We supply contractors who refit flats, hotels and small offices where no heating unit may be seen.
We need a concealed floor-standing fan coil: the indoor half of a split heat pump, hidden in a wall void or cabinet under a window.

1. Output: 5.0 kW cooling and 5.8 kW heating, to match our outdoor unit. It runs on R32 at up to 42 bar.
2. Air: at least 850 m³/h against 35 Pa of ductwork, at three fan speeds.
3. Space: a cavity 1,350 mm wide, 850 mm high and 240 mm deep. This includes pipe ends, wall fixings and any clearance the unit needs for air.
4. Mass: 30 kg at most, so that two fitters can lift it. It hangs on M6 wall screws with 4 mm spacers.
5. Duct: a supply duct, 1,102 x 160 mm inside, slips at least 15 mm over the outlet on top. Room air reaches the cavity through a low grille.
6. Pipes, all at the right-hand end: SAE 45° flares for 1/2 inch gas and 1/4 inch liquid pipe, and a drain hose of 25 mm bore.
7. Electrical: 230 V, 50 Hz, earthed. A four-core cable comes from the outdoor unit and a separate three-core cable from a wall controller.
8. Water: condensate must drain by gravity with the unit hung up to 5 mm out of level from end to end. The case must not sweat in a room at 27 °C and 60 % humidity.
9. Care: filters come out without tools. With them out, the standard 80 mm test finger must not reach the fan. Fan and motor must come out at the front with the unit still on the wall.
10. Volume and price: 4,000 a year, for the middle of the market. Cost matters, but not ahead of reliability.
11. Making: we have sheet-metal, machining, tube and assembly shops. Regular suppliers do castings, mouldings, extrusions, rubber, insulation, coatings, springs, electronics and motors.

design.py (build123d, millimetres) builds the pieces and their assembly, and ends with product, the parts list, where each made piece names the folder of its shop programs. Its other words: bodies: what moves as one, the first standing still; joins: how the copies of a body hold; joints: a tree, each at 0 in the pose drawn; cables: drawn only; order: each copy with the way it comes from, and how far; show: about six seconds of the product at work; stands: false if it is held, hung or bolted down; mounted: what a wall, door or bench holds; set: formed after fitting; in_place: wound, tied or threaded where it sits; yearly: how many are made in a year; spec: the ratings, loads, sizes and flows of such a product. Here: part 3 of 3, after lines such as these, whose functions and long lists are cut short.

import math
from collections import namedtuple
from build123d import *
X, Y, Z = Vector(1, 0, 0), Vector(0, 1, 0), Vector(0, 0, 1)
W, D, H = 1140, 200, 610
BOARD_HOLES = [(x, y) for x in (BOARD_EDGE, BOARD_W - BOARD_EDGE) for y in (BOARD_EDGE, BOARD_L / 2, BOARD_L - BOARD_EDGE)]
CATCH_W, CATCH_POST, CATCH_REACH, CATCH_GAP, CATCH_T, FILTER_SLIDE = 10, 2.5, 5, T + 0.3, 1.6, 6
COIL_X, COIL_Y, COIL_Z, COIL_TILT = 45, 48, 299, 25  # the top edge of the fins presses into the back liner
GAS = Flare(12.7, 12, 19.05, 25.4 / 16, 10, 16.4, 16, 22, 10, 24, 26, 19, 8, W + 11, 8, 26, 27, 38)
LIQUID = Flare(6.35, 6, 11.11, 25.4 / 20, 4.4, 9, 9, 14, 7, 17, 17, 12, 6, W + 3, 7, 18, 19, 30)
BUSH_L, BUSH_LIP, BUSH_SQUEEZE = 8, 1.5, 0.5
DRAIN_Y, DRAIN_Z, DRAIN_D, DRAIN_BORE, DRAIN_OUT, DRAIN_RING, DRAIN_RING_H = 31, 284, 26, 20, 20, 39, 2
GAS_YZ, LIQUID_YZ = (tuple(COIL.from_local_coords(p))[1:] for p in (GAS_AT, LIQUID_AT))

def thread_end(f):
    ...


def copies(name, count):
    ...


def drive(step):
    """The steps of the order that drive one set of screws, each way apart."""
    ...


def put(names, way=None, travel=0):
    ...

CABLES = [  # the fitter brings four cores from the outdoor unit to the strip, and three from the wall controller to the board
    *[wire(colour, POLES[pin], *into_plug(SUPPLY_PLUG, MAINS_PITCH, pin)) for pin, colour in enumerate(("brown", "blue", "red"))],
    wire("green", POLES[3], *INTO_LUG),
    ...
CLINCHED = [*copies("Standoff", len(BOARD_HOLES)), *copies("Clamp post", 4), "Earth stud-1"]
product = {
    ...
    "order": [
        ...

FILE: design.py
        {"group": "rotor", "steps": [
            put(["Motor-1", "Motor shaft-1"]), put("Mount ring-1", X, 330), put("Mount ring-2", -X, 330), put("@wheel 3", X, 250), put("@wheel 2", -X, 250),
            put("Coupling-1", -X, 25), put("Extension shaft-1", -X, 25), put("@wheel 1", -X, 250),
            put(copies("Set screw", 5), Z, 70),
            put(["Bearing inner ring-1", "Bearing outer ring-1"], -X, 15), put("Mount ring-3", -X, 25)]},
        {"group": "base", "steps": [put("Base-1"), put("Small clip-1", Z, 15), put("Thermistor-1", -Y, 25), *drive("sensor")]},
        {"group": "left", "steps": [put("Left side-1"), put("Side liner-1", X, 25)]},
        {"group": "right", "steps": [put("Right side-1"), put("Right liner-1", -X, 25)]},

        {"group": "back", "steps": [put("Back panel-1"), put("Back liner-1", -Y, 30), put(["Left pad-1", "Right pad-1", *copies("Keyhole cover", 2)], -Y, 30)]},
        {"group": "front", "steps": [put("Upper panel-1"), put("Front liner-1", Y, 10)]},
        {"group": "box", "steps": [put("Control box-1"), put(CLINCHED, -X, 15), put("Entry grommet-1", -Y, 10), put("Controller grommet-1", Y, 10)]},
        *[{"group": f"filter {i}", "steps": [put(f"Filter mesh-{i}"), put(f"Filter frame-{i}", -Z, 8)]} for i in (1, 2)],
        put("Partition-1"), put("Partition grommet-1", Z, 20), put(["Small clip-2", "Small clip-3"], -Z, 15), *drive("leads"),
        put(copies("Scroll top", 3), -Z, 110), *drive("posts"),
        put(copies("Fan bracket", 3), -Z, 110), *drive("brackets"), put("Deck liner-1", Z, 15), put("Drain pan-1", Z, 20), *drive("pan"), put("@coil", Z, 70),
        put("@rotor", -Z, 80), put(copies("Strap", 3), -Z, 40), *drive("straps"), put(copies("Scroll bottom", 3), -Z, 80), *drive("ears"),
        put("@left", -X, 30), put("@base", -Z, 30), *drive("sides"), put("@right", X, 115), put("@back", Y, 35), *drive("back"), *drive("rails"),
        put("@box", X, 20), *drive("box"), put(copies("Side grommet", 2), X, 50), put("Board-1", X, 50), put(copies("Board screw", len(BOARD_HOLES)), X, 10),
        put(["Terminal strip-1", "Terminal strip tubes-1", "Terminal strip screws-1"], X, 50), put(copies("Strip screw", 2), X, 15),
        put(["Capacitor-1", "Cable clip-1", "Cable clip-2"], X, 50), put(["Cable clip-3", "Cable clip-4"], X, 30), put(copies("Clamp screw", 4), X, 30),
        *drive("wiring"), put("Earth washer-1", X, 50), put(["Earth terminal-1", "Earth terminal sleeve-1"], X, 50),
        put("Spring washer-1", X, 50), put("Earth nut-1", X, 50), {"put": ["Box lid-1"], "path": [[0, 7.5, 0], [20, 0, 0]]}, *drive("lid"),
        put("Top plate-1", Z, 25), *drive("top"), put(copies("Long angle", 2), Z, 25), put(copies("End angle", 2), Z, 25), *drive("duct"),
        put("@front", -Y, 15), *drive("upper"), put("Lower panel-1", -Y, 15), *drive("lower"),
        {"put": ["Gas bush-1"], "path": [[BUSH_L + 1, 0, 0], [0, 0, 25]]}, put("Liquid bush-1", Z, 18), put("Pipe cover-1", X, 50), *drive("cover"),
        put("Cover facing-1", X, 50), put("Side foam-1", X, 50), put("Side felt-1", X, 50),
        put("Back felt-1", Y, 10), put("Felt band-1", -Y, 10), put(["Left felt-1", "Right felt-1"], -Y, 10),
        put("Gas sleeve-1", Z, 40), put("Liquid sleeve-1", Z, 20), {"put": ["Gas tie-1", "Liquid tie-1"], "in_place": "tied"},
        put(["Gas cap-1", "Liquid cap-1"], X, 15), put(["Gas nut-1", "Liquid nut-1"], X, 40),
        *[{"put": [f"@filter {i}"], "path": [[0, -FILTER_SLIDE, 0], [0, 0, -15]]} for i in (1, 2)],
    ],
    "cables": CABLES,
    "spec": {
        "size": [1190, 200, 620],
        "grams": 30000, "volts": 230, "watts": 120,
        "mates": [["Gas union-1", "3/4-16"], ["Liquid union-1", "7/16-20"]],
        "loads": [{"in": name, "bar": 42} for name in ("Hairpin-1", "Header-1", "Gas pipe-1", "Liquid pipe-1")],
        "flows": [
            {"of": "refrigerant R32", "bar": 42, "bore": 4, "in": [LIQUID.start + thread_end(LIQUID), *LIQUID_YZ], "out": [GAS.start + thread_end(GAS), *GAS_YZ]},
            {"of": "water", "bore": 18, "in": [COIL_X + 50, DRAIN_Y, DRAIN_Z + 10], "out": [W + DRAIN_OUT - 2, DRAIN_Y, DRAIN_Z]}]},
    "show": [{"move": {"fan": 360}, "seconds": 1.5}, {"move": {"fan": 2520}, "seconds": 4.5, "steady": True}],
    "stands": False,
    "mounted": ["Back panel-1"],
}
